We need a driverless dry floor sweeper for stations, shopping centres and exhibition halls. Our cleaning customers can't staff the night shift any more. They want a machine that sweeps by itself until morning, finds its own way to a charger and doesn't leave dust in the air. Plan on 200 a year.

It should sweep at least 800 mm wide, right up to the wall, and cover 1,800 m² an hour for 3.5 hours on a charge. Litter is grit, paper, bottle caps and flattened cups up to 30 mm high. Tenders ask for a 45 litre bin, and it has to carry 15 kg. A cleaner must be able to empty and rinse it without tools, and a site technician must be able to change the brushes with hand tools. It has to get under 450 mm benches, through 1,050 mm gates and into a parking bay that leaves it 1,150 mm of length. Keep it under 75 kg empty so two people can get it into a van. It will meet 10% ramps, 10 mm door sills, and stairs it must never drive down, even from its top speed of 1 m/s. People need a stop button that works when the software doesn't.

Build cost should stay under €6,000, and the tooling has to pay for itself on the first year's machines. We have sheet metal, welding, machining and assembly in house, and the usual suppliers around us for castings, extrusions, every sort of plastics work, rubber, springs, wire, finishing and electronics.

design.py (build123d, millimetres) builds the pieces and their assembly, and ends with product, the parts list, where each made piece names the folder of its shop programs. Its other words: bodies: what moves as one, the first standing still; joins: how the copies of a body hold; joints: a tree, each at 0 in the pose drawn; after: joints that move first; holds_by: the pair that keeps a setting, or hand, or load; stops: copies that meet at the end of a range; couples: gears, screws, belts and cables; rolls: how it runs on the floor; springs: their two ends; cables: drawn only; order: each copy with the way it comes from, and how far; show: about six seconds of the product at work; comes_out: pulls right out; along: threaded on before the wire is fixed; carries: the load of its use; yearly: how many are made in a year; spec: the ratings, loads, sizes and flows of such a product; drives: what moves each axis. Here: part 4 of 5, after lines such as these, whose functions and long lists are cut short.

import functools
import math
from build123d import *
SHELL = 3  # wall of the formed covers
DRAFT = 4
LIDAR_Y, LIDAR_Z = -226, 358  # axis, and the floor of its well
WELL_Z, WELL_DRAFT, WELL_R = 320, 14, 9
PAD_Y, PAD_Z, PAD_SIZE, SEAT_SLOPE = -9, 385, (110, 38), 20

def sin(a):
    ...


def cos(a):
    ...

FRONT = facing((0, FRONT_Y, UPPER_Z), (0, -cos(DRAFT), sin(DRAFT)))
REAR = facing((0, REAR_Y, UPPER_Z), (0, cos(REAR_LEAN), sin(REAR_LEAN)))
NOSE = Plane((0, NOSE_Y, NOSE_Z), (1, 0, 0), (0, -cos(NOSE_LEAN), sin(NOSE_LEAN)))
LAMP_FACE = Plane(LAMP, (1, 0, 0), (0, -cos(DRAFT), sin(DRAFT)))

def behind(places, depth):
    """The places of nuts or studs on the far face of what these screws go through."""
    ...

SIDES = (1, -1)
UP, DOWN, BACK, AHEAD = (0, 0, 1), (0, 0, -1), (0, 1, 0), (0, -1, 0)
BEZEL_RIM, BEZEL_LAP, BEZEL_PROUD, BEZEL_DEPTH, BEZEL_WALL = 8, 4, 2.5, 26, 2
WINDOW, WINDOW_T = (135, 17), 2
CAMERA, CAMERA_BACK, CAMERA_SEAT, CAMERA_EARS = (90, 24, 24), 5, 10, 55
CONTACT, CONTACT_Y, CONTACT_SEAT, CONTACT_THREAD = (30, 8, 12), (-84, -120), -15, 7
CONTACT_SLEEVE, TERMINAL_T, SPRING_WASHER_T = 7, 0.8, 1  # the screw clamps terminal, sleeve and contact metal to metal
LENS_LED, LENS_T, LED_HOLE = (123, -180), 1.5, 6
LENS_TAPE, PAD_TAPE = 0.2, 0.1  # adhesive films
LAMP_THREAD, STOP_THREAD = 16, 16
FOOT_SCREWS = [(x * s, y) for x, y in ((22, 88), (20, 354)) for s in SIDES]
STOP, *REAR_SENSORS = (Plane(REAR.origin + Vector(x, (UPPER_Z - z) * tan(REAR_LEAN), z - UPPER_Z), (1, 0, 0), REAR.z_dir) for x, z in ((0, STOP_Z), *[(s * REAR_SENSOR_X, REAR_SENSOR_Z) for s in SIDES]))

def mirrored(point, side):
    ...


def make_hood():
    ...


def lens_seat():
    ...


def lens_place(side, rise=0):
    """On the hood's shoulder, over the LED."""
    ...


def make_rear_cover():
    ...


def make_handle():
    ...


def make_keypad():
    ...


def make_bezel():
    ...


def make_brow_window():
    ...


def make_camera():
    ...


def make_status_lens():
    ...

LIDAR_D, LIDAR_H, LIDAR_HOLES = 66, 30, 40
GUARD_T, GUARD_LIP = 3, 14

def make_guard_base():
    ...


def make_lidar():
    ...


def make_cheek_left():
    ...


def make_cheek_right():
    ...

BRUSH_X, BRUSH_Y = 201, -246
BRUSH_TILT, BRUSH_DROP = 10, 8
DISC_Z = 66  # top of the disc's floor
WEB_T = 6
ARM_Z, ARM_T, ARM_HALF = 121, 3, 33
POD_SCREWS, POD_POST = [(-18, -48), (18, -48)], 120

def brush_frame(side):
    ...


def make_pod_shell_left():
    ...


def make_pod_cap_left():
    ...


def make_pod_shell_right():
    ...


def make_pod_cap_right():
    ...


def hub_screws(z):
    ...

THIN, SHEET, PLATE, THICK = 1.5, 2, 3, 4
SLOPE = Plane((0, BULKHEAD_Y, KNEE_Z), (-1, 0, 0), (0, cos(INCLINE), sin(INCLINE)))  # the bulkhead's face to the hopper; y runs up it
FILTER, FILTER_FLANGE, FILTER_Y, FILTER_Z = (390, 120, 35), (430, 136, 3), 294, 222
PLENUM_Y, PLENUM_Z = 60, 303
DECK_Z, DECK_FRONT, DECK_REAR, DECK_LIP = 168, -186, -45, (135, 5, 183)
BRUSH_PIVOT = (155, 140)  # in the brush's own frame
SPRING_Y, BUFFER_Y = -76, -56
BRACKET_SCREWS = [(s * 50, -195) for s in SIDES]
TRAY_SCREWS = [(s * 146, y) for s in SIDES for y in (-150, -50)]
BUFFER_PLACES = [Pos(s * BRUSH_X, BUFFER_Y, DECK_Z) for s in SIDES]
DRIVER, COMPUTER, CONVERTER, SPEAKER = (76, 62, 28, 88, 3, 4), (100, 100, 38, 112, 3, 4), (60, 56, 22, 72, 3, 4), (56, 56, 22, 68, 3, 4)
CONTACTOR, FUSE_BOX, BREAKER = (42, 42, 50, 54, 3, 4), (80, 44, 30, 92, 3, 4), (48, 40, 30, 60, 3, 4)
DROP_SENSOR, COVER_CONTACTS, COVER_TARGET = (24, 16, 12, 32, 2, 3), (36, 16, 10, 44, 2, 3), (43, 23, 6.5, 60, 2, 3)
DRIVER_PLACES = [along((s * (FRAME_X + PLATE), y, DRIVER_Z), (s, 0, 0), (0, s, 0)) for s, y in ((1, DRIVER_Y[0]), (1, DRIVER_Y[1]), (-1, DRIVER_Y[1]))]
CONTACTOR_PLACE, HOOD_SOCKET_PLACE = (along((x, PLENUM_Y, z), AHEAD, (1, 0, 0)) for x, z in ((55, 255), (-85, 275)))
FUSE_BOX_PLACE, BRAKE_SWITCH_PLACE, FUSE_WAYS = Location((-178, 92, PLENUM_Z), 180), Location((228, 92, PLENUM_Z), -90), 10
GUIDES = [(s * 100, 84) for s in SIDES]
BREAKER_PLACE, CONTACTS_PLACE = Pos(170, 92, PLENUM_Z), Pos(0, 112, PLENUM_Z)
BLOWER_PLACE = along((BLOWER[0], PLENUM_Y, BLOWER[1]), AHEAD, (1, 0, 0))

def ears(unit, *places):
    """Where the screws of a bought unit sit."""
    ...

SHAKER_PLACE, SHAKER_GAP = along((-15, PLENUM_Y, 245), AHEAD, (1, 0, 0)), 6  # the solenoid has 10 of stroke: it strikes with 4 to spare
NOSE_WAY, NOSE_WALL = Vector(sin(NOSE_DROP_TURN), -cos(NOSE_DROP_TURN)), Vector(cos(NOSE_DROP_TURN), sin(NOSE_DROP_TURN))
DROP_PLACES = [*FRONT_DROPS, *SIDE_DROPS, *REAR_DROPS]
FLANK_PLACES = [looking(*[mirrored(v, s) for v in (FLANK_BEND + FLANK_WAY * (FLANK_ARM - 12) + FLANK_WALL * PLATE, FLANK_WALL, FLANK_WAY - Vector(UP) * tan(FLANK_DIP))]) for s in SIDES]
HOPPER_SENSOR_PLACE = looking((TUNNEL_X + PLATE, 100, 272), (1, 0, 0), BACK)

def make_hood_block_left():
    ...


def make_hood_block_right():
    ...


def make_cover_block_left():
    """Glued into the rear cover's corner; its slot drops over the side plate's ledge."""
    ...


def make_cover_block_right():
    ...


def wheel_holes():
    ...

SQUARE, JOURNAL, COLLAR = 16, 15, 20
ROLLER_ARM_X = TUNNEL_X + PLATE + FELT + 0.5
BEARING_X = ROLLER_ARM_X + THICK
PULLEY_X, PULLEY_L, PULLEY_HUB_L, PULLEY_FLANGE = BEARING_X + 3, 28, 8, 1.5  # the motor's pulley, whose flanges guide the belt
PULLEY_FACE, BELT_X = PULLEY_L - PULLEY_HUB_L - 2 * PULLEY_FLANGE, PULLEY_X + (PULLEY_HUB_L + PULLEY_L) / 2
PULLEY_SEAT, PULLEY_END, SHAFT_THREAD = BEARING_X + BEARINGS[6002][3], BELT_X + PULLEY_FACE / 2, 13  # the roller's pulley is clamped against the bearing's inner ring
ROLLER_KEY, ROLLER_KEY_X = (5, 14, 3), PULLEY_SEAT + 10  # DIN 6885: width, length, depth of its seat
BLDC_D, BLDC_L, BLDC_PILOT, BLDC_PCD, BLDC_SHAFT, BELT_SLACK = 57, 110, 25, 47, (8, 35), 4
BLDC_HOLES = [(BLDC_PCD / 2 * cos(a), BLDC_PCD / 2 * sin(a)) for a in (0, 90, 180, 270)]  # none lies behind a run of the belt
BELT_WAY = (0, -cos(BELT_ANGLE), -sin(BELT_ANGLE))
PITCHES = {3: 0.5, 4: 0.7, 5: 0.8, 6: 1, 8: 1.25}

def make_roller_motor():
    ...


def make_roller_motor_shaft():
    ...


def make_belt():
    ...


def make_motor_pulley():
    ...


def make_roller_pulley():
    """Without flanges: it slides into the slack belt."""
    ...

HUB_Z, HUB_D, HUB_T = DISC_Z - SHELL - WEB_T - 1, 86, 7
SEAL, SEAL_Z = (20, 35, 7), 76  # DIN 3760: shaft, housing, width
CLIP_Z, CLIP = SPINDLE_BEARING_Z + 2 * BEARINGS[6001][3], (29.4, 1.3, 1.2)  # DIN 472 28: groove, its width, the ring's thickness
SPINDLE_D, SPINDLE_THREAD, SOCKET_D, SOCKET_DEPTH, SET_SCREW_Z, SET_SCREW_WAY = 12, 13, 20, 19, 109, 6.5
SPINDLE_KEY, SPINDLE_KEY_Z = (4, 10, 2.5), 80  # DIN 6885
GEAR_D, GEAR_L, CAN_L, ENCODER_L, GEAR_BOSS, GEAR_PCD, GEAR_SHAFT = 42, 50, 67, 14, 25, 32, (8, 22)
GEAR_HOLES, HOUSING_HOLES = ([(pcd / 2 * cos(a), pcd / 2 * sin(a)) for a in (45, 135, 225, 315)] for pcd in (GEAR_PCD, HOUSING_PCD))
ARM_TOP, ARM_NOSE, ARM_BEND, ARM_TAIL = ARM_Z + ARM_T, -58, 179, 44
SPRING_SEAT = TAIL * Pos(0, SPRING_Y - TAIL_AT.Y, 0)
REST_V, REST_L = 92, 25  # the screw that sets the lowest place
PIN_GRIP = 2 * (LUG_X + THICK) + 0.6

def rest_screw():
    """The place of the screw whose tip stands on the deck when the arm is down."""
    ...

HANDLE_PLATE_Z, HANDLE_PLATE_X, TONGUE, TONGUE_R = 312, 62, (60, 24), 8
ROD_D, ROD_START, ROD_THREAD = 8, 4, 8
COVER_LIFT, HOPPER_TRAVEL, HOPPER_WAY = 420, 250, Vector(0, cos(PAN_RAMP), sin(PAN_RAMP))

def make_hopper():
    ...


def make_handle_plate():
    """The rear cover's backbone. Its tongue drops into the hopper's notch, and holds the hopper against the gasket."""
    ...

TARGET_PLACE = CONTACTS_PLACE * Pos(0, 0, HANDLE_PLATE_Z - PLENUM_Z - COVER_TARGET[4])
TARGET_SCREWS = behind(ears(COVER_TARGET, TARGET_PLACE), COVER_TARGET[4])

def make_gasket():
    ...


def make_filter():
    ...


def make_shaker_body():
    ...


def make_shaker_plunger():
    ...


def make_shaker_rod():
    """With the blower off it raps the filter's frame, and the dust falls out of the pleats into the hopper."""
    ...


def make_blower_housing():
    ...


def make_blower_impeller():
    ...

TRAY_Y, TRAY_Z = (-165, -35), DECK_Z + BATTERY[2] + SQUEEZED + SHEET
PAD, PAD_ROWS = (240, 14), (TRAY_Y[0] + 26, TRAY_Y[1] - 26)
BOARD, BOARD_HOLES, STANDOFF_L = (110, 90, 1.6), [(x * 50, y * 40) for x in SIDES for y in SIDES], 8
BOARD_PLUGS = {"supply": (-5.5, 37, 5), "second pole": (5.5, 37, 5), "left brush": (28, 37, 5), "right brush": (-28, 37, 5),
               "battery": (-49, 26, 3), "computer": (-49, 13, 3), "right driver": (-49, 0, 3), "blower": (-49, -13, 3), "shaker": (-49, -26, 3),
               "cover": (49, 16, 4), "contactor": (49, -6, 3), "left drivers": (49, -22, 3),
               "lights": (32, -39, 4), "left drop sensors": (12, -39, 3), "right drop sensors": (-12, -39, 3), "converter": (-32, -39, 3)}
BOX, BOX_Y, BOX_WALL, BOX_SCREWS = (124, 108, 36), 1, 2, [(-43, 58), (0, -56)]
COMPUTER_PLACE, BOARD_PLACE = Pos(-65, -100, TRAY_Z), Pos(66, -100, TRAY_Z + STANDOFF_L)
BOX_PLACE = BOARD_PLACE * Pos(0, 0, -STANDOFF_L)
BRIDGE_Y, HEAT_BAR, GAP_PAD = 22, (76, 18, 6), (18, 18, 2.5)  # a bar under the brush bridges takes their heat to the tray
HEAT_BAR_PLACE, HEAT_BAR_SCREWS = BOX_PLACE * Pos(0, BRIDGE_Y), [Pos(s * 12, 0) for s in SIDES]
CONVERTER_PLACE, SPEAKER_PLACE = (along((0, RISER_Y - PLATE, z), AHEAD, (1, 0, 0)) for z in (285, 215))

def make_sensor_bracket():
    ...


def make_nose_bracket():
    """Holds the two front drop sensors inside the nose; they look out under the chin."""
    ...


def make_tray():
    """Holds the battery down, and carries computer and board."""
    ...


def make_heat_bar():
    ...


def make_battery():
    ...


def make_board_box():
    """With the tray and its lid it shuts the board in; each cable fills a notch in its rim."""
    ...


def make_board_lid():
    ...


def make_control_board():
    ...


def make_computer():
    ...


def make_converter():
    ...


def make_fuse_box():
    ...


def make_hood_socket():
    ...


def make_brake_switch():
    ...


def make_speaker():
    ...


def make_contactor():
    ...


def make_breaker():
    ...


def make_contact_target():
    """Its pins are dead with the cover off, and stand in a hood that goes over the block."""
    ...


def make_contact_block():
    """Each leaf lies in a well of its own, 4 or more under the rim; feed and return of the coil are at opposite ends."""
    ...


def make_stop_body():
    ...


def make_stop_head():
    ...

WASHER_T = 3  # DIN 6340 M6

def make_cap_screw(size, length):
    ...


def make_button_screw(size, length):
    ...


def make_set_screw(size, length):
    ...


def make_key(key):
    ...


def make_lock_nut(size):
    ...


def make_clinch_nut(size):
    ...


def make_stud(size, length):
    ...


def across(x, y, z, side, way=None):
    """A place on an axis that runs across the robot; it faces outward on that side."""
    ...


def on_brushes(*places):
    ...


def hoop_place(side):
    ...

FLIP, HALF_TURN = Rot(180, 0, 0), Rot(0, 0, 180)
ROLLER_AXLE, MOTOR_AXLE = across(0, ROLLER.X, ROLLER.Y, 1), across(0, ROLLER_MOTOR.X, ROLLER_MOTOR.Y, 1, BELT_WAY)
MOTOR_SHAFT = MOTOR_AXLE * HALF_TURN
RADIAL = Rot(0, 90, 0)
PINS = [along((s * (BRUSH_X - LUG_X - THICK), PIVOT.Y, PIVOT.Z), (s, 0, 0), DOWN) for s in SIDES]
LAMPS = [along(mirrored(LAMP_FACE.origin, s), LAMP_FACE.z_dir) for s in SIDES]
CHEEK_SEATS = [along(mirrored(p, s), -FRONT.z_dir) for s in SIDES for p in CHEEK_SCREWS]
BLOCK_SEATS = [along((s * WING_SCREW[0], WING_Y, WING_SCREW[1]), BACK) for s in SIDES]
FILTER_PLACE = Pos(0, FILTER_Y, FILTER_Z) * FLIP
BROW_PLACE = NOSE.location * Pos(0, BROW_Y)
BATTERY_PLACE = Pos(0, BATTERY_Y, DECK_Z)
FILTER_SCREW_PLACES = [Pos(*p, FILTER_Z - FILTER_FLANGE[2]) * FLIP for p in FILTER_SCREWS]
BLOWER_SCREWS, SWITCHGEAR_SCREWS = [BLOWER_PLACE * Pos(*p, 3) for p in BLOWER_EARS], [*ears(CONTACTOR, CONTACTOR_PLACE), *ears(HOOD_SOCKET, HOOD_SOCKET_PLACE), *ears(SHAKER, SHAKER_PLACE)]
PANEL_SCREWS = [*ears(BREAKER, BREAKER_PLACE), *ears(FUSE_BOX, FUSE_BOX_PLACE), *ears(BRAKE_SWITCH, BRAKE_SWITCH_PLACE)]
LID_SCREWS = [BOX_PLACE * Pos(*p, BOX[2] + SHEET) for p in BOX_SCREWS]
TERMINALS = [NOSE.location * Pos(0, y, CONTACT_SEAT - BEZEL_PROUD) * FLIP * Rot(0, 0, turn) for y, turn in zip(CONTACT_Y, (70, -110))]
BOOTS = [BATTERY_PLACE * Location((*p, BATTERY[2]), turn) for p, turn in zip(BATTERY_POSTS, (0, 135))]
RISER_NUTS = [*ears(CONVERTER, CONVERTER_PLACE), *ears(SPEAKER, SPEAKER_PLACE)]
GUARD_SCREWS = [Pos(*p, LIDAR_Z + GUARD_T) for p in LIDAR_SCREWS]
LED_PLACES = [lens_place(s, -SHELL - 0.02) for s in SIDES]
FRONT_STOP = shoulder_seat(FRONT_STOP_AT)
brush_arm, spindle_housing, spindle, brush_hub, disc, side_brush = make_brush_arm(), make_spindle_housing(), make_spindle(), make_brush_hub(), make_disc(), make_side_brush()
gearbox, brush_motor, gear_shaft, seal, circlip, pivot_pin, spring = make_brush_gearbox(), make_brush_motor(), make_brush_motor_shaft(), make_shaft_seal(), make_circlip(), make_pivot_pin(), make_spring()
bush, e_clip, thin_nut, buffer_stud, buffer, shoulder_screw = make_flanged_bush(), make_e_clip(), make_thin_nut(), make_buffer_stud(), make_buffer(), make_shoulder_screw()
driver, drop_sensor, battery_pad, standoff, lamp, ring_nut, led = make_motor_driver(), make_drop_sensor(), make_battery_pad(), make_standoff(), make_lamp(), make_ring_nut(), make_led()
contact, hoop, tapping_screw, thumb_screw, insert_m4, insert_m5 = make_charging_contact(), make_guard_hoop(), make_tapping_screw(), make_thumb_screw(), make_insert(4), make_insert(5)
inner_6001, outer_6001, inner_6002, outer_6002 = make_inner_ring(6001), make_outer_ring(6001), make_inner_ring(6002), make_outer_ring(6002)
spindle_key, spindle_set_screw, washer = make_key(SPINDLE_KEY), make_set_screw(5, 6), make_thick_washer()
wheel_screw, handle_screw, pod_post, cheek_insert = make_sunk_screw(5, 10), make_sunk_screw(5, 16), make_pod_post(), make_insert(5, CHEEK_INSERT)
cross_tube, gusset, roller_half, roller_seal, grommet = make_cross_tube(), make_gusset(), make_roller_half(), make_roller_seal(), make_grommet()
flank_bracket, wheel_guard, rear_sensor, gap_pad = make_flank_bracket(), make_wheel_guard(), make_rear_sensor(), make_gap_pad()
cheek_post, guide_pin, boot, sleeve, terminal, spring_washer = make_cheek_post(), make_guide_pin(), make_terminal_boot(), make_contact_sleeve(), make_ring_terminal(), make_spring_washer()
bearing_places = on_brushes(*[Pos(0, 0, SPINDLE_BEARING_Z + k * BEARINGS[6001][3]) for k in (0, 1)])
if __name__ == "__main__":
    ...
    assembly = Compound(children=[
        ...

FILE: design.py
        ROLLER_AXLE * Pos(JOURNAL / 2 - ROLLER_KEY[2], 0, ROLLER_KEY_X) * RADIAL * make_key(ROLLER_KEY),  # Roller key-1
        ROLLER_AXLE * Pos(0, 0, PULLEY_SEAT) * make_roller_pulley(),  # Roller pulley-1
        ROLLER_AXLE * Pos(0, 0, PULLEY_END) * washer,  # Roller pulley washer-1
        ROLLER_AXLE * Pos(0, 0, PULLEY_END + WASHER_T) * make_button_screw(6, 12),  # Roller pulley screw-1
        MOTOR_AXLE * Pos(0, 0, ROLLER_ARM_X) * make_roller_motor(),  # Roller motor-1
        MOTOR_SHAFT * Pos(0, 0, ROLLER_ARM_X) * make_roller_motor_shaft(),  # Roller motor shaft-1
        *[MOTOR_AXLE * Pos(*p, BEARING_X) * make_cap_screw(4, 10) for p in BLDC_HOLES],  # Roller motor screw
        MOTOR_SHAFT * Pos(0, 0, PULLEY_X) * make_motor_pulley(),  # Motor pulley-1
        MOTOR_SHAFT * Pos(BLDC_SHAFT[0] / 2 - 1 + 5, 0, PULLEY_X + PULLEY_HUB_L / 2) * RADIAL * make_set_screw(4, 5),  # Motor pulley set screw-1
        MOTOR_AXLE * Pos(0, 0, BELT_X) * make_belt(),  # Belt-1
        *[place * brush_arm for place in on_brushes(Pos())],  # Brush arm
        *[place * bush for place in on_brushes(*[across(ARM_HALF, *BRUSH_PIVOT, s) for s in SIDES])],  # Brush pivot bush
        *[place * pivot_pin for place in PINS],  # Pivot pin
        *[place * Pos(0, 0, PIN_GRIP) * e_clip for place in PINS],  # Pivot clip
        *[place * make_cap_screw(6, REST_L) for place in on_brushes(rest_screw())],  # Rest screw
        *[place * thin_nut for place in on_brushes(Pos(0, REST_V, ARM_TOP))],  # Rest screw nut
        *[place * make_clinch_nut(6) for place in on_brushes(Pos(0, REST_V, ARM_Z) * FLIP)],  # Arm nut
        *[place * make_clinch_nut(5) for place in on_brushes(SPRING_SEAT * Pos(0, 0, ARM_T))],  # Spring seat nut
        *[Pos(s * BRUSH_X, SPRING_Y, DECK_Z) * spring for s in SIDES],  # Brush spring
        *[Pos(s * BRUSH_X, SPRING_Y, DECK_Z) * make_cap_screw(5, 6) for s in SIDES],  # Lower spring seat
        *[place * make_cap_screw(5, 6) for place in on_brushes(SPRING_SEAT * FLIP)],  # Upper spring seat
        *[place * buffer_stud for place in BUFFER_PLACES],  # Buffer stud
        *[place * buffer for place in BUFFER_PLACES],  # Buffer
        *[place * spindle_housing for place in on_brushes(Pos())],  # Spindle housing
        *[place * make_cap_screw(4, 10) for place in on_brushes(*[Pos(*p, ARM_TOP) for p in HOUSING_HOLES])],  # Spindle housing screw
        *[place * inner_6001 for place in bearing_places],  # Spindle bearing inner ring
        *[place * outer_6001 for place in bearing_places],  # Spindle bearing outer ring
        *[place * circlip for place in on_brushes(Pos(0, 0, CLIP_Z))],  # Circlip
        *[place * seal for place in on_brushes(Pos(0, 0, SEAL_Z))],  # Shaft seal
        *[place * spindle for place in on_brushes(Pos())],  # Spindle
        *[place * spindle_key for place in on_brushes(Pos(SPINDLE_D / 2 - SPINDLE_KEY[2], 0, SPINDLE_KEY_Z) * RADIAL)],  # Spindle key
        *[place * spindle_set_screw for place in on_brushes(Pos(GEAR_SHAFT[0] / 2 - 1 + 6, 0, SET_SCREW_Z) * RADIAL)],  # Spindle set screw
        *[place * gearbox for place in on_brushes(Pos(0, 0, ARM_TOP) * FLIP)],  # Brush gearbox
        *[place * brush_motor for place in on_brushes(Pos(0, 0, ARM_TOP) * FLIP)],  # Brush motor
        *[place * gear_shaft for place in on_brushes(Pos(0, 0, ARM_TOP) * FLIP)],  # Brush motor shaft
        *[place * make_button_screw(4, 8) for place in on_brushes(*[Pos(*p, ARM_Z) * FLIP for p in GEAR_HOLES])],  # Gearbox screw
        *[place * brush_hub for place in on_brushes(Pos())],  # Brush hub
        *[place * washer for place in on_brushes(Pos(0, 0, HUB_Z) * FLIP)],  # Hub washer
        *[place * make_button_screw(6, 12) for place in on_brushes(Pos(0, 0, HUB_Z - WASHER_T) * FLIP)],  # Hub screw
        *[place * disc for place in on_brushes(Pos())],  # Brush disc
        *[place * side_brush for place in on_brushes(Pos())],  # Side brush
        *[place * make_button_screw(6, 16) for place in on_brushes(*hub_screws(DISC_Z - SHELL - WEB_T))],  # Side brush screw
        brush_frame(1) * make_pod_shell_left(),  # Left pod shell-1
        brush_frame(-1) * make_pod_shell_right(),  # Right pod shell-1
        brush_frame(1) * make_pod_cap_left(),  # Left pod cap-1
        brush_frame(-1) * make_pod_cap_right(),  # Right pod cap-1
        *[place * insert_m4 for place in on_brushes(*[Pos(*p, ARM_TOP + POD_POST) * FLIP for p in POD_SCREWS])],  # Pod insert
        *[place * pod_post for place in on_brushes(*[Pos(*p, ARM_TOP + POD_POST) * FLIP for p in POD_SCREWS])],  # Pod post
        *[place * make_button_screw(4, 8) for place in on_brushes(*[Pos(*p, ARM_Z) * FLIP for p in POD_SCREWS])],  # Pod screw
        SLOPE.location * make_gasket(),  # Hopper gasket-1
        FILTER_PLACE * make_filter(),  # Filter-1
        *[place * thumb_screw for place in FILTER_SCREW_PLACES],  # Filter thumb screw
        *[place * make_clinch_nut(4) for place in behind(FILTER_SCREW_PLACES, FILTER_FLANGE[2] + THIN)],  # Filter nut
        BLOWER_PLACE * make_blower_housing(),  # Blower housing-1
        BLOWER_PLACE * make_blower_impeller(),  # Blower impeller-1
        *[place * make_button_screw(4, 8) for place in BLOWER_SCREWS],  # Blower screw
        CONTACTOR_PLACE * make_contactor(),  # Contactor-1
        FUSE_BOX_PLACE * make_fuse_box(),  # Fuse box-1
        HOOD_SOCKET_PLACE * make_hood_socket(),  # Hood socket-1
        BRAKE_SWITCH_PLACE * make_brake_switch(),  # Brake release switch-1
        SHAKER_PLACE * make_shaker_body(),  # Shaker body-1
        SHAKER_PLACE * make_shaker_plunger(),  # Shaker plunger-1
        SHAKER_PLACE * Pos(0, 0, -ROD_START) * make_shaker_rod(),  # Shaker rod-1
        *[Pos(*p, PLENUM_Z - SHEET) * make_stud(6, 10) for p in GUIDES],  # Guide stud
        *[Pos(*p, PLENUM_Z) * guide_pin for p in GUIDES],  # Guide pin
        *[place * make_button_screw(4, 8) for place in SWITCHGEAR_SCREWS],  # Switchgear screw
        *[place * make_clinch_nut(4) for place in behind([*BLOWER_SCREWS, *SWITCHGEAR_SCREWS, *PANEL_SCREWS], BREAKER[4] + SHEET)],  # Plenum nut
        BREAKER_PLACE * HALF_TURN * make_breaker(),  # Breaker-1
        *[place * make_button_screw(4, 8) for place in PANEL_SCREWS],  # Breaker screw
        CONTACTS_PLACE * make_contact_block(),  # Spring contact block-1
        *[place * make_button_screw(3, 6) for place in (*ears(COVER_CONTACTS, CONTACTS_PLACE), *TARGET_SCREWS)],  # Contact block screw
        *[place * make_clinch_nut(3) for place in behind(ears(COVER_CONTACTS, CONTACTS_PLACE), COVER_CONTACTS[4] + SHEET)],  # Contact block nut
        *[place * driver for place in DRIVER_PLACES],  # Motor driver
        *[place * Pos(0, 0, -DRIVER[4] - PLATE) * make_stud(4, 12) for place in ears(DRIVER, *DRIVER_PLACES)],  # Motor driver stud
        *[place * make_lock_nut(4) for place in ears(DRIVER, *DRIVER_PLACES)],  # Motor driver nut
        Location() * make_sensor_bracket(),  # Sensor bracket-1
        Location() * make_nose_bracket(),  # Nose bracket-1
        *[Pos(*p, DECK_Z + PLATE + SHEET) * make_button_screw(5, 12) for p in BRACKET_SCREWS],  # Sensor bracket screw
        CONVERTER_PLACE * make_converter(),  # Converter-1
        SPEAKER_PLACE * make_speaker(),  # Speaker-1
        *[place * Pos(0, 0, -CONVERTER[4] - PLATE) * make_stud(4, 12) for place in RISER_NUTS],  # Riser stud
        *[place * make_lock_nut(4) for place in RISER_NUTS],  # Riser nut
        BATTERY_PLACE * make_battery(),  # Battery-1
        *[place * boot for place in BOOTS],  # Terminal boot
        Location() * make_tray(),  # Electronics tray-1
        *[Pos(0, y, TRAY_Z - SHEET) * battery_pad for y in PAD_ROWS],  # Battery pad
        *[Pos(*p, DECK_Z + SHEET) * make_button_screw(5, 8) for p in TRAY_SCREWS],  # Tray screw
        COMPUTER_PLACE * make_computer(),  # Computer-1
        *[place * make_button_screw(4, 8) for place in ears(COMPUTER, COMPUTER_PLACE)],  # Computer screw
        *[place * make_clinch_nut(4) for place in behind(ears(COMPUTER, COMPUTER_PLACE), COMPUTER[4] + SHEET)],  # Computer nut
        *[BOARD_PLACE * Pos(*p, -STANDOFF_L - SHEET) * standoff for p in BOARD_HOLES],  # Standoff
        HEAT_BAR_PLACE * make_heat_bar(),  # Heat bar-1
        *[HEAT_BAR_PLACE * p * Pos(0, 0, -SHEET) * FLIP * make_button_screw(4, 8) for p in HEAT_BAR_SCREWS],  # Heat bar screw
        *[HEAT_BAR_PLACE * Pos(BOARD_PLUGS[use][0], 0, HEAT_BAR[2]) * gap_pad for use in ("left brush", "right brush")],  # Gap pad
        BOARD_PLACE * make_control_board(),  # Control board-1
        *[BOARD_PLACE * Pos(*p, BOARD[2]) * make_button_screw(3, 6) for p in BOARD_HOLES],  # Board screw
        BOX_PLACE * make_board_box(),  # Board box-1
        BOX_PLACE * Pos(0, 0, BOX[2]) * make_board_lid(),  # Board lid-1
        *[place * make_cap_screw(4, 45) for place in LID_SCREWS],  # Lid screw
        *[place * make_clinch_nut(4) for place in behind(LID_SCREWS, BOX[2] + 2 * SHEET)],  # Lid nut
        Location() * make_hood(),  # Hood-1
        Location() * make_hood_block_left(),  # Left hood block-1
        Location() * make_hood_block_right(),  # Right hood block-1
        *[place * insert_m5 for place in BLOCK_SEATS],  # Hood block insert
        *[place * Pos(0, 0, PLATE) * make_button_screw(5, 10) for place in BLOCK_SEATS],  # Hood screw
        Location() * make_cheek_left(),  # Left cheek-1
        Location() * make_cheek_right(),  # Right cheek-1
        *[place * Pos(0, 0, SHELL) * cheek_insert for place in CHEEK_SEATS],  # Cheek insert
        *[place * Pos(0, 0, SHELL + PLATE) * make_button_screw(5, 10) for place in CHEEK_SEATS],  # Cheek screw
        NOSE.location * make_bezel(),  # Bezel-1
        BROW_PLACE * Pos(0, 0, BEZEL_PROUD - WINDOW_T) * make_brow_window(),  # Camera window-1
        BROW_PLACE * Pos(0, 0, -CAMERA_BACK) * make_camera(),  # Depth camera-1
        *[BROW_PLACE * Pos(s * CAMERA_EARS, 0, -CAMERA_SEAT - 2) * FLIP * tapping_screw for s in SIDES],  # Camera screw
        *[NOSE.location * Pos(0, y, CONTACT_SEAT) * contact for y in CONTACT_Y],  # Charging contact
        *[place * sleeve for place in TERMINALS],  # Contact sleeve
        *[place * terminal for place in TERMINALS],  # Ring terminal
        *[place * Pos(0, 0, TERMINAL_T) * spring_washer for place in TERMINALS],  # Spring washer
        *[place * Pos(0, 0, TERMINAL_T + SPRING_WASHER_T) * make_button_screw(4, 10) for place in TERMINALS],  # Charging contact screw
        *[place * lamp for place in LAMPS],  # Lamp
        *[place * Pos(0, 0, -SHELL) * ring_nut for place in LAMPS],  # Lamp nut
        *[place * make_status_lens() for place in (lens_place(1, LENS_TAPE), lens_place(-1, LENS_TAPE + LENS_T) * FLIP)],  # Status lens
        *[place * led for place in LED_PLACES],  # Status LED
        Pos(0, 0, LIDAR_Z) * make_guard_base(),  # Guard base-1
        *[hoop_place(s) * hoop for s in SIDES],  # Guard hoop
        Pos(0, LIDAR_Y, LIDAR_Z + GUARD_T) * make_lidar(),  # Lidar-1
        *[Pos(s * LIDAR_HOLES / 2, LIDAR_Y, LIDAR_Z) * FLIP * make_button_screw(3, 8) for s in SIDES],  # Lidar screw
        *[place * make_button_screw(4, 12) for place in GUARD_SCREWS],  # Guard screw
        *[place * make_clinch_nut(4) for place in behind(GUARD_SCREWS, GUARD_T + SHELL + PLATE)],  # Guard nut
        Location() * make_hopper(),  # Hopper-1
        Location() * make_handle_plate(),  # Handle plate-1
        *[Pos(*p, HANDLE_PLATE_Z) * grommet for p in GUIDES],  # Grommet
        Location() * make_rear_cover(),  # Rear cover-1
        Location() * make_cover_block_left(),  # Left cover block-1
        Location() * make_cover_block_right(),  # Right cover block-1
        Location() * make_handle(),  # Handle-1
        *[Pos(*p, WELL_Z) * FLIP * insert_m5 for p in FOOT_SCREWS],  # Handle insert
        *[Pos(*p, HANDLE_PLATE_Z) * FLIP * handle_screw for p in FOOT_SCREWS],  # Handle screw
        TARGET_PLACE * make_contact_target(),  # Contact target-1
        Pos(0, PAD_Y, PAD_Z + PAD_TAPE) * make_keypad(),  # Keypad-1
        *[seat.location * make_stop_body() for seat in (STOP, FRONT_STOP)],  # Stop button body
        *[seat.location * make_stop_head() for seat in (STOP, FRONT_STOP)],  # Stop button head
        *[place * Pos(0, 0, -SHELL) * ring_nut for place in (STOP.location, FRONT_STOP.location * Pos(0, 0, -0.03))],  # Stop button nut
        *[seat.location * rear_sensor for seat in REAR_SENSORS],  # Rear sensor
        *[seat.location * Pos(0, 0, -SHELL) * ring_nut for seat in REAR_SENSORS],  # Rear sensor nut
    ])


# ---------------------------------------------------------------- the product
def made(folder, material, finish, **more):
    return {"folder": folder, "material": material, "finish": finish, **more}


def bought(name, material, finish, grams, **more):
    return {"bought": name, "material": material, "finish": finish, "grams": grams, **more}


def thread(size, start, end, male=False, pitch=None):
    return {"male": male, "d": size, "pitch": pitch or PITCHES[size], "from": list(start), "to": list(end)}


def copies(name, count, side=None):
    """The copies of a piece; with a side, the left (1) or the right (2) half of them."""
    first, last = (0, count) if side is None else ((side - 1) * count // 2, side * count // 2)
    return [f"{name}-{k + 1}" for k in range(first, last)]


def put(names, way=UP, travel=100):
    return {"put": [names] if isinstance(names, str) else list(names), "from": list(way), "travel": travel}


def moved(names, *path):
    return {"put": [names] if isinstance(names, str) else list(names), "path": [list(move) for move in path]}


def group(name, first, *steps):
    return {"group": name, "steps": [{"put": [first] if isinstance(first, str) else first}, *steps]}


def hinge(name, on, moves, at, axis, **more):
    return {"name": name, "type": "hinge", "on": on, "moves": moves, "at": list(at), "axis": list(axis), **more}


STEEL, ALU, BAR_ALU, BAR_STEEL = "mild steel S235", "aluminium 5052-H32", "aluminium 6061-T6", "steel C45"
GREY, BLACK, COATED, ZINC = "#c9cacb plastic", "#262626 plastic", "#1e1e1e paint", "zinc steel"
HUB_MOTOR = "hub servo motor 170 x 50, 24 V 150 W, 6 N m, with encoder, spring brake and polyurethane tyre"
CASTOR = "low-built swivel castor, 92 high, top plate 60 x 60, 75 x 24 rubber, 60 kg"
GEAR_MOTOR = "planetary gear motor 42 mm, 51 to 1, 24 V 2.8 A, 110 rpm, 2.7 N m, Hall encoder with side plug"
BLDC = "brushless motor 57 mm, 24 V 150 W, 2000 rpm, 0.72 N m, Hall sensors"
BLOWER_UNIT = "brushless motor 24 V 80 W, 5000 rpm, with driver, impeller and scroll"
SPINDLE_BEARING, ROLLER_BEARING, RACE_STEEL = "ball bearing 6001-2RS C3, 12 x 28 x 8", "ball bearing 6002-2RS C3, 15 x 32 x 9", "bearing steel 100Cr6"
BUFFER = "rubber buffer 15 x 20, M4 stud"
SOLENOID = "sealed push solenoid 24 V 20 W, 10 mm stroke, return spring, M4 pin"
LAMP_UNIT = "panel lamp, M16 x 1 threaded body, white LED 24 V 1 W"
PANEL_NUT = "hexagon panel nut M16 x 1"
STOP_BUTTON = "emergency stop button M16, 40 mm head, twist release, two NC contacts"
HAND = {1: "left", 2: "right"}
OUT = {1: Vector(1, 0, 0), 2: Vector(-1, 0, 0)}
AXIS = Vector(0, -sin(BRUSH_TILT), cos(BRUSH_TILT))

PIECES = {
    "Cradle": made("cradle", STEEL, COATED), "Side plate": made("side_plate", STEEL, COATED), "End plate": made("end_plate", STEEL, COATED),
    "Tunnel roof": made("roof", STEEL, COATED), "Plenum": made("plenum", STEEL, COATED), "Deck": made("deck", STEEL, COATED),
    "Cross tube": made("cross_tube", STEEL, COATED), "Outrigger": made("outrigger", STEEL, COATED), "Castor bracket": made("castor_bracket", STEEL, COATED),
    "Gusset": made("gusset", STEEL, COATED), "Belt guard": made("belt_guard", STEEL, COATED), "Belt shield": made("belt_shield", STEEL, COATED),
    "Pivot lug": made("lug", STEEL, COATED), "Hood wing": made("wing", STEEL, COATED), "Apron": made("apron", ALU, COATED),
    "Front flap": made("front_flap", "rubber NR", "black rubber"), "Rear flap": made("rear_flap", "rubber NR", "black rubber"), "Side skirt": made("side_skirt", "rubber NR", "black rubber"),
    "Flap strip": made("flap_strip", STEEL, ZINC), "Skirt strip": made("skirt_strip", STEEL, ZINC),
    "Left wheel plate": made("wheel_plate_left", ALU, "aluminium"), "Right wheel plate": made("wheel_plate_right", ALU, "aluminium"),
    "Roller arm": made("roller_arm", STEEL, ZINC), "Cross shaft": made("cross_shaft", STEEL, ZINC), "Roller stop": made("roller_stop", BAR_STEEL, ZINC),
    "Roller shaft": made("roller_shaft", BAR_STEEL, ZINC), "Bearing cap": made("bearing_cap", BAR_ALU, "aluminium"),
    "Brush arm": made("brush_arm", STEEL, COATED), "Pivot pin": made("pivot_pin", "stainless steel 303", "stainless steel"), "Brush spring": made("spring", "stainless steel 304", "stainless steel"),
    "Spindle housing": made("spindle_housing", BAR_ALU, "black anodised aluminium"), "Spindle": made("spindle", "stainless steel 303", "stainless steel"),
    "Brush hub": made("brush_hub", BAR_ALU, "dark grey anodised aluminium"), "Brush disc": made("disc", "ABS", BLACK),
    "Left pod shell": made("pod_shell_left", "ABS", BLACK), "Right pod shell": made("pod_shell_right", "ABS", BLACK),
    "Left pod cap": made("pod_cap_left", "ABS", BLACK), "Right pod cap": made("pod_cap_right", "ABS", BLACK),
    "Hopper gasket": made("gasket", "foam", "black foam"), "Battery pad": made("battery_pad", "foam", "black foam"),  # soft polyurethane: the gasket pushes back with about 50 N
    "Sensor bracket": made("sensor_bracket", ALU, "aluminium"), "Electronics tray": made("tray", ALU, "aluminium"), "Control board": made("control_board", "FR4", "green plastic"),
    "Hood": made("hood", "ABS", GREY), "Rear cover": made("rear_cover", "ABS", GREY), "Handle": made("handle", "PA6-GF30", GREY),
    "Left hood block": made("hood_block_left", "PA12", GREY), "Right hood block": made("hood_block_right", "PA12", GREY),
    "Left cheek": made("cheek_left", "ABS", GREY), "Right cheek": made("cheek_right", "ABS", GREY),
    "Bezel": made("bezel", "ABS", BLACK), "Camera window": made("brow_window", "acrylic", "#141418 plastic"), "Charging contact": made("charging_contact", "brass C360", "nickel"),
    "Status lens": made("status_lens", "acrylic", "#202428 plastic"),
    "Guard base": made("guard_base", STEEL, COATED), "Guard hoop": made("guard_hoop", "structural steel S355", COATED),
    "Hopper": made("hopper", "HDPE", BLACK), "Handle plate": made("handle_plate", ALU, COATED),
    "Cheek post": made("cheek_post", STEEL, COATED), "Baffle": made("baffle", STEEL, COATED), "Nose bracket": made("nose_bracket", STEEL, COATED),
    "Guide pin": made("guide_pin", "stainless steel 303", "stainless steel"), "Board box": made("board_box", "PA12", GREY), "Board lid": made("board_lid", ALU, "aluminium"),
    "Filter hood": made("filter_hood", STEEL, COATED), "Filter seat": made("filter_seat", STEEL, COATED), "Shaker rod": made("shaker_rod", BAR_ALU, "aluminium"),
    "Roller door": made("roller_door", ALU, "aluminium"), "Roller seal": made("roller_seal", "felt", "dark grey felt"), "Wheel guard": made("wheel_guard", STEEL, COATED),
    "Flank bracket": made("flank_bracket", STEEL, COATED), "Heat bar": made("heat_bar", ALU, "aluminium"),
    "Left cover block": made("cover_block_left", "PA12", GREY), "Right cover block": made("cover_block_right", "PA12", GREY), "Hopper rail": made("hopper_rail", STEEL, COATED),
    "Castor plate": bought(CASTOR, ZINC, "blackened steel", 86), "Castor fork": bought(CASTOR, ZINC, "blackened steel", 110), "Castor wheel": bought(CASTOR, "rubber", "black rubber", 95),
    "Hub motor stator": bought(HUB_MOTOR, "steel", "steel", 1700, threads=[thread(5, (*p, 0), (*p, 6)) for p in wheel_holes()]),
    "Hub motor rotor": bought(HUB_MOTOR, "aluminium", "dark grey paint", 1150), "Tyre": bought(HUB_MOTOR, "polyurethane", "grey rubber", 450),
    "Roller brush": bought("half shell of a roller brush 160 x 240, staggered V rows, for a 16 square shaft", "PP", "#3a3a3a plastic", 255),
    "Side brush": bought("side brush 530, 56 nylon tufts, 40 pilot, three holes on 70", "nylon bristles", "#2e2e2e plastic", 430),
    "Roller motor": bought(BLDC, "aluminium", "black paint", 1350, threads=[thread(4, (*p, 0), (*p, -9)) for p in BLDC_HOLES]), "Roller motor shaft": bought(BLDC, "steel", "steel", 25),
    "Motor pulley": bought("timing pulley HTD 5M, 14 teeth, 15 mm belt, bore 8", "aluminium 6061", "aluminium", 17, threads=[thread(4, (4, 0, PULLEY_HUB_L / 2), (8.5, 0, PULLEY_HUB_L / 2))]),
    "Roller pulley": bought("timing pulley HTD 5M, 48 teeth, 15 mm belt, no flanges, bore 15, keyway", "aluminium 6061", "aluminium", 185),
    "Belt": bought("timing belt round-tooth 5 mm, 15 wide, endless, 500 long, 100 teeth", "rubber", "black rubber", 26, flexible=True),
    "Brush gearbox": bought(GEAR_MOTOR, "steel and zinc", "steel", 350, threads=[thread(4, (*p, 0), (*p, -8)) for p in GEAR_HOLES]),
    "Brush motor": bought(GEAR_MOTOR, ZINC, ZINC, 352), "Brush motor shaft": bought(GEAR_MOTOR, BAR_STEEL, "steel", 12),
    "Spindle bearing inner ring": bought(SPINDLE_BEARING, RACE_STEEL, "steel", 7), "Spindle bearing outer ring": bought(SPINDLE_BEARING, RACE_STEEL, "steel", 15),
    "Roller bearing inner ring": bought(ROLLER_BEARING, RACE_STEEL, "steel", 10), "Roller bearing outer ring": bought(ROLLER_BEARING, RACE_STEEL, "steel", 20),
    "Shaft seal": bought("rotary shaft seal 20 x 35 x 7, type A, nbr", "rubber", "black rubber", 10),
    "Circlip": bought("bore circlip DIN 472 28 x 1.2, groove 29.4 x 1.3", "spring steel", "blackened steel", 1.8),
    "Spindle key": bought("parallel key DIN6885 A 4 x 4 x 10, steel C45", BAR_STEEL, "steel", 1.2), "Roller key": bought("parallel key DIN6885 A 5 x 5 x 14, steel C45", BAR_STEEL, "steel", 2.5),
    **{name: bought("hardened thick washer DIN 6340 M6, 17 x 3", "steel C45", "blackened steel", 4.6) for name in ("Hub washer", "Roller pulley washer")},
    "Shoulder screw": bought("shoulder screw 10 x 10, M8, ISO 7379, 12.9", "alloy steel 12.9", "blackened steel", 20, threads=[thread(8, (0, 0, -2.8), (0, 0, -13), True)]),
    **{name: bought("flanged plain bush 10 x 12 x 7, flange 18, plastic", "filled pa6 with solid lubricant", "dark grey plastic", 0.6) for name in ("Roller pivot bush", "Brush pivot bush")},
    "Buffer stud": bought(BUFFER, ZINC, ZINC, 2.5, threads=[thread(4, (0, 0, 0), (0, 0, -6), True)]), "Buffer": bought(BUFFER, "rubber", "black rubber", 3.8),
    "Filter": bought("pleated polyester panel filter 390 x 120 x 35, with sealing flange", "PP", "white plastic", 450),
    **{name: bought("knurled thumb screw DIN 653 M4 x 8", "steel", ZINC, 6, threads=[thread(4, (0, 0, 0), (0, 0, -8), True)]) for name in ("Filter thumb screw", "Door screw")},
    "Blower housing": bought(BLOWER_UNIT, "PBT-GF30", BLACK, 480), "Blower impeller": bought(BLOWER_UNIT, "PA6-GF30", BLACK, 120),
    "Battery": bought("lithium iron phosphate battery 25.6 V 40 Ah with 80 A protection board, fuse, thermistor, charge gauge, CAN and switched charge port", "ABS", "#27407a plastic", 9000),
    "Breaker": bought("circuit breaker and battery switch 48 V 70 A, shrouded terminals", "PA6-GF30", BLACK, 120), "Contactor": bought("sealed dc contactor 24 V coil, 80 A, with a second pole of 10 A, shrouded terminals", "PA6-GF30", BLACK, 180),
    "Fuse box": bought("blade fuse box with lid and negative bus, 32 V 100 A, a permanent and a switched bus", "PA6-GF30", BLACK, 160),
    "Brake release switch": bought("sealed rocker switch in a surface box, 24 V 10 A, two poles", "PA6-GF30", BLACK, 20), "Hood socket": bought("keyed socket with flange, eight poles, 3 A", "PA6-GF30", BLACK, 12),
    "Terminal boot": bought("battery terminal boot for an 18 mm post", "rubber", "black rubber", 3),
    "Shaker body": bought(SOLENOID, "steel", ZINC, 170), "Shaker plunger": bought(SOLENOID, "steel", "steel", 12, threads=[thread(4, (0, 0, -ROD_START), (0, 0, -ROD_START - ROD_THREAD), True)]),
    "Contact sleeve": bought("brass spacer 4.3 x 7 x 2.5", "brass", "nickel", 0.5), "Ring terminal": bought("crimp ring terminal M4, 4 mm2, tinned", "copper", "tin", 1.2),
    "Spring washer": bought("conical spring washer DIN 6796 M4, 9 x 1", "spring steel", ZINC, 0.4),
    "Motor driver": bought("brushless servo driver 24 V 15 A, CAN, brake output with release terminal", "aluminium", "black anodised aluminium", 210),
    "Converter": bought("dc converter 24 V to 12 V, 8 A, with fuse and enable input", "aluminium", "aluminium", 150), "Computer": bought("sealed fanless navigation computer 12 V 25 W with Wi-Fi and inertial sensor", "aluminium", "dark grey paint", 520),
    "Speaker": bought("enclosed loudspeaker 56 mm, 8 ohm 3 W", "ABS", BLACK, 60), "Gap pad": bought("soft thermal gap pad 18 x 18 x 2.5, 3 W/mK, insulating, self-adhesive", "silicone", "blue rubber", 2.4),
    **{name: bought("infrared time-of-flight range sensor 5 V 30 mA, 1 m, 100 Hz, serial bus in and out", "ABS", BLACK, 8) for name in ("Drop sensor", "Flank sensor", "Hopper sensor")},

    "Rear sensor": bought("ultrasonic range sensor M16 x 1, 3.3 V 10 mA, 30 to 2500 mm, beam 100 x 50 degrees, I2C in and out", "PBT-GF30", BLACK, 7, threads=[thread(STOP_THREAD, (0, 0, -0.5), (0, 0, -10.5), True, 1)]),
    "Lidar": bought("planar lidar 360 degrees, 5 V 2.5 W, USB", "PC", "#17171a plastic", 150, threads=[thread(3, (s * LIDAR_HOLES / 2, 0, 0), (s * LIDAR_HOLES / 2, 0, 6)) for s in SIDES]),
    "Depth camera": bought("depth camera 5 V 2 W, USB", "aluminium", "black anodised aluminium", 75), "Keypad": bought("sealed membrane keypad, eight keys, I2C", "PC", "#3c3c3e plastic", 15),
    "Spring contact block": bought("shrouded leaf spring contact block, eight poles, 2 A, 4 mm stroke", "PA6-GF30", BLACK, 7), "Contact target": bought("hooded contact target, eight pins, 2 A", "PA6-GF30", BLACK, 5),
    "Status LED": bought("round 20 mm module with one green LED, 2.1 V 20 mA", "FR4", "white plastic", 1.2),
    "Lamp": bought(LAMP_UNIT, "PC", "#303034 plastic", 9, threads=[thread(LAMP_THREAD, (0, 0, -0.5), (0, 0, -13.5), True, 1)]),
    "Lamp nut": bought(PANEL_NUT, "PA6", BLACK, 1.5, threads=[thread(LAMP_THREAD, (0, 0, 0), (0, 0, -4), False, 1)]),
    "Stop button body": bought(STOP_BUTTON, "PA6", "yellow plastic", 10, threads=[thread(STOP_THREAD, (0, 0, -0.5), (0, 0, -9.5), True, 1)]), "Stop button head": bought(STOP_BUTTON, "PA6", "red plastic", 6),
    **{name: bought(PANEL_NUT, "PA6", BLACK, 1.5, threads=[thread(STOP_THREAD, (0, 0, 0), (0, 0, -4), False, 1)]) for name in ("Stop button nut", "Rear sensor nut")},
    "Grommet": bought("push-in rubber grommet for a 22 mm hole, 22 x 14, 5 mm panel", "rubber", "black rubber", 3.4),
    "Pod post": bought("steel hexagon standoff M4 x 120 with an 8 mm stud", "steel", ZINC, 39, threads=[thread(4, (0, 0, 0), (0, 0, -8), True), thread(4, (0, 0, POD_POST), (0, 0, POD_POST - 8))]),
    **{name: {"bought": standard} for standard, names in {
        "ISO7380 M3x6": ["Board screw", "Drop sensor screw", "Range sensor screw", "Contact block screw"], "ISO7380 M3x8": ["Lidar screw"], "ISO7380 M4x6": ["Belt guard screw", "Front flap screw"],
        "ISO7380 M4x8": ["Gearbox screw", "Blower screw", "Switchgear screw", "Breaker screw", "Computer screw", "Pod screw", "Flap screw", "Apron screw", "Heat bar screw"],
        "ISO7380 M4x10": ["Charging contact screw", "Skirt screw"], "ISO7380 M5x6": ["Castor screw"], "ISO7380 M5x8": ["Tray screw"], "ISO7380 M5x10": ["Hood screw", "Cheek screw"],
        "ISO7380 M5x12": ["Sensor bracket screw"], "ISO7380 M6x12": ["Hub screw", "Roller pulley screw"], "ISO4762 M4x45": ["Lid screw"], "STUD M6x10": ["Guide stud"], "ISO7380 M6x16": ["Side brush screw"],
        "ISO4762 M4x10": ["Bearing cap screw", "Roller motor screw", "Spindle housing screw"], "ISO4762 M5x6": ["Lower spring seat", "Upper spring seat"], "ISO4762 M5x16": ["Roller screw", "Roller stop screw"],
        "ISO4762 M6x12": ["Post screw"], "ISO4762 M6x25": ["Rest screw"], "ISO4035 M6": ["Rest screw nut"], "ISO10642 M5x10": ["Hub motor screw"], "ISO10642 M5x16": ["Handle screw"],
        "CLINCH M3": ["Drop sensor nut", "Contact block nut"], "CLINCH M4": ["Buffer nut", "Skirt nut", "Filter nut", "Plenum nut", "Computer nut", "Guard nut", "Lid nut", "Door nut", "Apron nut"],
        "CLINCH M5": ["Deck nut", "Roller stop nut", "Spring seat nut"], "CLINCH M6": ["Arm nut", "Post nut"], "STANDOFF M3x10": ["Standoff"],
        "STUD M4x12": ["Motor driver stud", "Riser stud"], "STUD M6x20": ["Wheel plate stud"], "ISO10511 M4": ["Motor driver nut", "Riser nut"], "ISO7040 M6": ["Wheel plate nut"],
        "ISO4026 M4x5": ["Motor pulley set screw"], "ISO4026 M5x6": ["Spindle set screw"], "DIN6799 8": ["Pivot clip"],
        "INSERT M4x8": ["Pod insert"], "INSERT M5x6": ["Cheek insert"], "INSERT M5x8": ["Hood block insert", "Handle insert"], "TAPPING 2.9x9.5": ["Camera screw"],
    }.items() for name in names},
    "Guard screw": {"bought": "ISO7380 M4x12", "finish": "blackened steel"},
}


def brush_turning(n):
    return [*[f"{name}-{n}" for name in ("Spindle", "Spindle key", "Spindle set screw", "Brush motor shaft", "Brush hub", "Hub washer", "Hub screw", "Brush disc", "Side brush")],
            *copies("Spindle bearing inner ring", 4, n), *copies("Side brush screw", 6, n)]


def brush_carrying(n):
    hand = HAND[n].title()
    return [*[f"{name}-{n}" for name in ("Brush arm", "Rest screw", "Rest screw nut", "Arm nut", "Spring seat nut", "Upper spring seat", "Spindle housing", "Circlip", "Shaft seal", "Brush gearbox", "Brush motor")],
            f"{hand} pod shell-1", f"{hand} pod cap-1", *[c for name in ("Brush pivot bush", "Spindle bearing outer ring", "Pod insert", "Pod post", "Pod screw") for c in copies(name, 4, n)],
            *copies("Spindle housing screw", 8, n), *copies("Gearbox screw", 8, n)]


def brush_steps(n):
    hand, side = HAND[n].title(), Vector(1, 0, 0)
    inner, outer, bushes = copies("Spindle bearing inner ring", 4, n), copies("Spindle bearing outer ring", 4, n), copies("Brush pivot bush", 4, n)
    return [
        group(f"{HAND[n]} spindle", f"Spindle housing-{n}", *[put(pair, AXIS, 45) for pair in zip(inner, outer)], put(f"Circlip-{n}", AXIS, 30), put(f"Spindle-{n}", AXIS, 70),
              moved(f"Spindle key-{n}", side * 3, AXIS * -35), put(f"Shaft seal-{n}", -AXIS, 30), put(f"Brush hub-{n}", -AXIS, 35), put(f"Hub washer-{n}", -AXIS, 10), put(f"Hub screw-{n}", -AXIS, 20)),
        group(f"{HAND[n]} cap", f"{hand} pod cap-1", put(copies("Pod insert", 4, n), -AXIS, 15), put(copies("Pod post", 4, n), -AXIS, 100), put(f"{hand} pod shell-1", -AXIS, 100)),
        group(f"{HAND[n]} brush unit", f"Brush arm-{n}", put(bushes[0], side, 12), put(bushes[1], -side, 12), put(f"Arm nut-{n}", -AXIS, 10), put(f"Spring seat nut-{n}", UP, 10),
              put(f"Upper spring seat-{n}", DOWN, 12), put(f"Rest screw nut-{n}", AXIS, 40), put(f"Rest screw-{n}", AXIS, 50),
              put([f"Brush gearbox-{n}", f"Brush motor-{n}", f"Brush motor shaft-{n}"], AXIS, 60), put(copies("Gearbox screw", 8, n), -AXIS, 30), put(f"@{HAND[n]} spindle", -AXIS, 40),
              put(copies("Spindle housing screw", 8, n), AXIS, 150), put(f"Spindle set screw-{n}", side, 40), put(f"@{HAND[n]} cap", AXIS, 175),
              put(copies("Pod screw", 4, n), -AXIS, 80), put(f"Brush disc-{n}", -AXIS, 50), put(f"Side brush-{n}", -AXIS, 30), put(copies("Side brush screw", 6, n), -AXIS, 60)),
        moved(f"@{HAND[n]} brush unit", (0, 0, 7), (0, -420, 0)), put(f"Pivot pin-{n}", -OUT[n], 90), put(f"Pivot clip-{n}", UP, 30)]


def wheel_steps(n):
    return [group(f"{HAND[n]} wheel", f"{HAND[n].title()} wheel plate-1", put([f"Hub motor stator-{n}", f"Hub motor rotor-{n}", f"Tyre-{n}"], OUT[n], 20), put(copies("Hub motor screw", 12, n), -OUT[n], 20)),
            put(f"@{HAND[n]} wheel", OUT[n], 110)]


def drop_sensor_steps(n):
    wall = DROP_PLACES[n - 1].z_axis.direction
    return [put(f"Drop sensor-{n}", wall, 30), put(copies("Drop sensor screw", 2 * n)[-2:], wall, 30)]


def range_sensor_steps(sensor, place, n):
    return [put(sensor, place.z_axis.direction, 30), put(copies("Range sensor screw", 2 * n)[-2:], place.z_axis.direction, 30)]


def by_side(name, count, travel, way=1):
    return [put(copies(name, count, n), OUT[n] * way, travel) for n in HAND]


# Each sheet with the self-clinching nuts and studs that are pressed into it, and the way that they come from
CLINCHED = {
    "Cradle-1": [(copies("Door nut", 2), AHEAD)],
    "Filter seat-1": [(copies("Filter nut", 4), UP)],
    "Apron-1": [(copies("Apron nut", 4), UP)],
    "Plenum-1": [(copies("Plenum nut", 9), BACK), (copies("Plenum nut", 15)[9:] + copies("Contact block nut", 2) + copies("Guide stud", 2), DOWN)],
    "Deck-1": [(copies("Deck nut", 8) + copies("Buffer nut", 2), DOWN)],
    **{f"End plate-{n}": [(copies("Skirt nut", 4, n), OUT[n]), ([f"Roller stop nut-{n}"], -OUT[n])] for n in HAND},
    **{f"Side plate-{n}": [(copies("Wheel plate stud", 10, n) + studs, -OUT[n])] for n, studs in zip(HAND, (copies("Motor driver stud", 4), copies("Motor driver stud", 6)[4:]))},
    **{f"Cheek post-{n}": [(copies("Post nut", 4, n), UP)] for n in HAND},
    "Nose bracket-1": [(copies("Drop sensor nut", 4, n), -mirrored(NOSE_WALL, s)) for n, s in zip(HAND, SIDES)],
    "Sensor bracket-1": [(copies("Guard nut", 3), DOWN), (copies("Riser stud", 4), BACK)],
    "Electronics tray-1": [(copies("Computer nut", 2) + copies("Lid nut", 2) + copies("Standoff", 4), DOWN)],
}


def clinched(sheet):
    return [put(names, way, 18) for names, way in CLINCHED[sheet]]


def fitted(sheet, way, travel):
    return [group(sheet[:-2].lower() + " " + sheet[-1], sheet, *clinched(sheet)), put("@" + sheet[:-2].lower() + " " + sheet[-1], way, travel)]


ORDER = [
    {"put": ["Cradle-1"]}, *clinched("Cradle-1"), put("Hopper rail-1", UP, 30),
    group("filter housing", "Filter seat-1", *clinched("Filter seat-1"), put("Baffle-1", DOWN, 20), put("Filter hood-1", UP, 60)), put("@filter housing", SLOPE.z_dir, 30),
    group("tunnel", "Tunnel roof-1", *fitted("Plenum-1", UP, 60), *fitted("End plate-1", OUT[1], 30), *fitted("End plate-2", OUT[2], 30)), put("@tunnel", AHEAD, 120),
    put("Cross tube-1", AHEAD, 40), put(copies("Outrigger", 2), DOWN, 30), put(copies("Castor bracket", 2), AHEAD, 30), *fitted("Side plate-1", OUT[1], 30),
    put("Belt shield-1", UP, 220), put("Cross tube-2", OUT[2], 620), *fitted("Deck-1", OUT[2], 620), *fitted("Side plate-2", OUT[2], 30),
    put(copies("Pivot lug", 4), UP, 140), *by_side("Hood wing", 2, 30), *by_side("Flank bracket", 2, 30), put(copies("Guide pin", 2), UP, 20),
    *[step for n in HAND for step in (put([f"Castor plate-{n}", f"Castor fork-{n}", f"Castor wheel-{n}"], DOWN, 70), put(copies("Castor screw", 8, n), DOWN, 80))],
    put("Front flap-1", DOWN, 90), put("Flap strip-1", DOWN, 90), put(copies("Front flap screw", 6), AHEAD, 20), put(copies("Side skirt", 2), DOWN, 50), put(copies("Skirt strip", 2), DOWN, 50), *by_side("Skirt screw", 4, 15, -1),
    group("apron", "Apron-1", *clinched("Apron-1")), moved("@apron", (0, 0, 70), (0, -320, 0)), put(copies("Apron screw", 4), DOWN, 40),
    *by_side("Roller pivot bush", 2, 12, -1),
    group("roller arms", "Cross shaft-1", *by_side("Roller arm", 2, 50), *by_side("Roller seal", 2, 20, -1), put(["Roller motor-1", "Roller motor shaft-1"], OUT[2], 50), put("Roller motor screw-3", OUT[1], 50),
          put("Motor pulley-1", OUT[1], 35), put("Motor pulley set screw-1", -Vector(BELT_WAY), 20)),
    put("@roller arms", UP, 270), *by_side("Shoulder screw", 2, 30), *by_side("Roller stop", 2, 25), *by_side("Roller stop screw", 2, 60),
    put("Roller shaft-1", OUT[1], 620),
    *[step for n in HAND for step in (group(f"{HAND[n]} bearing", f"Bearing cap-{n}", put([f"Roller bearing inner ring-{n}", f"Roller bearing outer ring-{n}"], -OUT[n], 20)), put(f"@{HAND[n]} bearing", OUT[n], 60))],
    *by_side("Bearing cap screw", 6, 60),
    *[step for n, s in enumerate(SIDES, 1) for step in (moved(copies("Roller brush", 4, n), (0, s * (SQUARE / 2 + 0.5), 0), (0, 0, -170)), moved(copies("Roller screw", 8, n), (0, s * 65, 0), (0, 0, -100)))],
    put("Rear flap-1", DOWN, 70), put("Flap strip-2", DOWN, 70), moved(copies("Flap screw", 6), (0, 20, 0), HOPPER_WAY * 300), moved("Roller door-1", (0, 10, 0), HOPPER_WAY * 300), put(copies("Door screw", 2), BACK, 20),
    put("Roller key-1", BACK, 15), {"put": ["Belt-1"], "in_place": "threaded"},  # the slack belt is looped over the motor's pulley and the roller's bare shaft
    put("Roller pulley-1", OUT[1], 45), put("Roller pulley washer-1", OUT[1], 30), put("Roller pulley screw-1", OUT[1], 40),
    put([f"Roller motor screw-{n}" for n in (1, 2, 4)], OUT[1], 60),  # with the motor drawn back in its slots
    *wheel_steps(1), *wheel_steps(2), put("Belt guard-1", DOWN, 60), put(copies("Belt guard screw", 2), OUT[1], 20), *by_side("Wheel guard", 2, 110), *by_side("Wheel plate nut", 10, 100),
    *[step for n in range(3, 7) for step in drop_sensor_steps(n)],
    *[step for n in HAND for step in range_sensor_steps(f"Flank sensor-{n}", FLANK_PLACES[n - 1], n)], *range_sensor_steps("Hopper sensor-1", HOPPER_SENSOR_PLACE, 3),
    put(["Blower housing-1", "Blower impeller-1"], UP, 150), put(copies("Blower screw", 3), AHEAD, 70), put(["Contactor-1", "Hood socket-1"], UP, 100),
    group("shaker", ["Shaker body-1", "Shaker plunger-1"], put("Shaker rod-1", BACK, 20)), put("@shaker", AHEAD, 180), put(copies("Switchgear screw", 6), AHEAD, 60),
    put(["Breaker-1", "Fuse box-1", "Brake release switch-1", "Spring contact block-1"], UP, 30), put([*copies("Breaker screw", 6), *copies("Contact block screw", 4, 1)], UP, 50),
    put(["Motor driver-1", "Motor driver-2"], OUT[1], 40), put(copies("Motor driver nut", 4), OUT[1], 40), put("Motor driver-3", OUT[2], 40), put(copies("Motor driver nut", 6)[4:], OUT[2], 40),
    moved("Hopper gasket-1", SLOPE.z_dir * 5, HOPPER_WAY * HOPPER_TRAVEL), moved("Filter-1", (0, 0, -45), (0, HOPPER_TRAVEL, 0)), put(copies("Filter thumb screw", 4), DOWN, 20),
    put(copies("Lower spring seat", 2), UP, 20), put(copies("Brush spring", 2), UP, 30), *[put([f"Buffer stud-{n}", f"Buffer-{n}"], UP, 20) for n in HAND], *brush_steps(1), *brush_steps(2),
    group("sensor bracket", "Sensor bracket-1", *clinched("Sensor bracket-1"), put(["Converter-1", "Speaker-1"], AHEAD, 120), put(copies("Riser nut", 4), AHEAD, 120)),
    group("nose bracket", "Nose bracket-1", *clinched("Nose bracket-1"), *drop_sensor_steps(1), *drop_sensor_steps(2)),
    put("@sensor bracket", UP, 190), put("@nose bracket", AHEAD, 120), put(copies("Sensor bracket screw", 2), UP, 200),
    put("Battery-1", UP, 200), put(copies("Terminal boot", 2), UP, 30),
    group("tray", "Electronics tray-1", *clinched("Electronics tray-1"), put(copies("Battery pad", 2), DOWN, 150), put("Computer-1", UP, 20), put(copies("Computer screw", 2), UP, 50),
          put("Heat bar-1", UP, 20), put(copies("Heat bar screw", 2), DOWN, 20), put(copies("Gap pad", 2), UP, 20), put("Control board-1", UP, 40), put(copies("Board screw", 4), UP, 40), put("Board box-1", UP, 50)),
    put("@tray", UP, 200), put(copies("Tray screw", 4), UP, 200), put("Board lid-1", UP, 20), put(copies("Lid screw", 2), UP, 60),
    group("bezel", "Bezel-1", put(["Camera window-1", *copies("Charging contact", 2)], NOSE.z_dir, 30),
          *[put(copies(name, 2), -NOSE.z_dir, 30) for name in ("Contact sleeve", "Ring terminal", "Spring washer", "Charging contact screw")]),
    *[group(f"{HAND[n]} block", f"{HAND[n].title()} hood block-1", put(f"Hood block insert-{n}", BACK, 15)) for n in HAND],
    *[group(f"{HAND[n]} cheek", f"{HAND[n].title()} cheek-1", put(copies("Cheek insert", 8, n), -FRONT.z_dir, 90)) for n in HAND],
    *[group(f"{HAND[n]} post", f"Cheek post-{n}", *clinched(f"Cheek post-{n}"), put(copies("Gusset", 4, n), (0, sin(DRAFT), cos(DRAFT)), 120)) for n in HAND],
    group("hood", "Hood-1", *[put(f"@{HAND[n]} block", -OUT[n], 40) for n in HAND], put("@bezel", NOSE.z_dir, 50), put("Depth camera-1", -NOSE.z_dir, 20), put(copies("Camera screw", 2), -NOSE.z_dir, 30),
          put(copies("Lamp", 2), LAMP_FACE.z_dir, 40), put(copies("Lamp nut", 2), -LAMP_FACE.z_dir, 30), put(copies("Status lens", 2), UP, 30), *[put(f"Status LED-{n}", -mirrored(lens_seat().z_dir, s), 20) for n, s in zip(HAND, SIDES)],
          put(["Stop button body-2", "Stop button head-2"], FRONT_STOP.z_dir, 40), put("Stop button nut-2", -FRONT_STOP.z_dir, 40),
          *[step for n in HAND for step in (put(f"@{HAND[n]} cheek", FRONT.z_dir, 260), put(f"@{HAND[n]} post", -FRONT.z_dir, 60))], put(copies("Cheek screw", 8), -FRONT.z_dir, 25)),
    put("@hood", UP, 340), put(copies("Hood screw", 2), BACK, 20), put(copies("Post screw", 4), DOWN, 20),
    group("lidar", "Guard base-1", put(copies("Guard hoop", 2), UP, 30), moved("Lidar-1", (0, 0, 4.5), (90, 15, 0)), put(copies("Lidar screw", 2), DOWN, 20)), put("@lidar", UP, 40), put(copies("Guard screw", 3), UP, 60),
    group("handle", "Handle-1", put(copies("Handle insert", 4), DOWN, 15)),
    group("handle plate", "Handle plate-1", put(copies("Grommet", 2), DOWN, 15)),
    group("cover", "Rear cover-1", put("@handle", UP, 80), put("Keypad-1", UP, 20), put(["Stop button body-1", "Stop button head-1"], STOP.z_dir, 30), put("Stop button nut-1", -STOP.z_dir, 40),
          put(copies("Rear sensor", 2), REAR.z_dir, 30), put(copies("Rear sensor nut", 2), -REAR.z_dir, 30), *[put(f"{HAND[n].title()} cover block-1", -OUT[n], 40) for n in HAND],
          put("@handle plate", DOWN, 300), put(copies("Handle screw", 4), DOWN, 30), put("Contact target-1", DOWN, 30), put(copies("Contact block screw", 4, 2), DOWN, 20)),
    put("Hopper-1", HOPPER_WAY, HOPPER_TRAVEL), put("@cover", UP, COVER_LIFT),
]

WELDS = [("Cradle-1", "Tunnel roof-1"), ("Cradle-1", "Plenum-1"), ("Tunnel roof-1", "Plenum-1"), ("Tunnel roof-1", "Cross tube-1"), ("Deck-1", "Cross tube-2"),
         ("Belt shield-1", "Cross tube-1"), ("Belt shield-1", "Side plate-1"), ("Filter seat-1", "Cradle-1"), ("Filter hood-1", "Cradle-1"), ("Filter hood-1", "Filter seat-1"), ("Baffle-1", "Filter seat-1"),
         ("Hopper rail-1", "Cradle-1"),
         *[pair for n in HAND for pair in (
             (f"End plate-{n}", "Cradle-1"), (f"End plate-{n}", "Tunnel roof-1"), (f"End plate-{n}", "Plenum-1"), (f"Side plate-{n}", "Cradle-1"), (f"Side plate-{n}", "Cross tube-1"), (f"Side plate-{n}", "Deck-1"),
             (f"Side plate-{n}", "Cross tube-2"), (f"Outrigger-{n}", "Cross tube-1"), (f"Outrigger-{n}", "Tunnel roof-1"), (f"Castor bracket-{n}", f"Outrigger-{n}"), (f"Hood wing-{n}", f"Side plate-{n}"),
             (f"Flank bracket-{n}", f"Side plate-{n}"), (f"Roller arm-{n}", "Cross shaft-1"), (f"Guard hoop-{n}", "Guard base-1"))],
         *[(c, f"Cheek post-{n}") for n in HAND for c in copies("Gusset", 4, n)],
         *[(c, "Deck-1") for c in copies("Pivot lug", 4)]]  # MIG fillets and stitches; the seams of plenum and filter housing are welded tight, and the guard is TIG welded
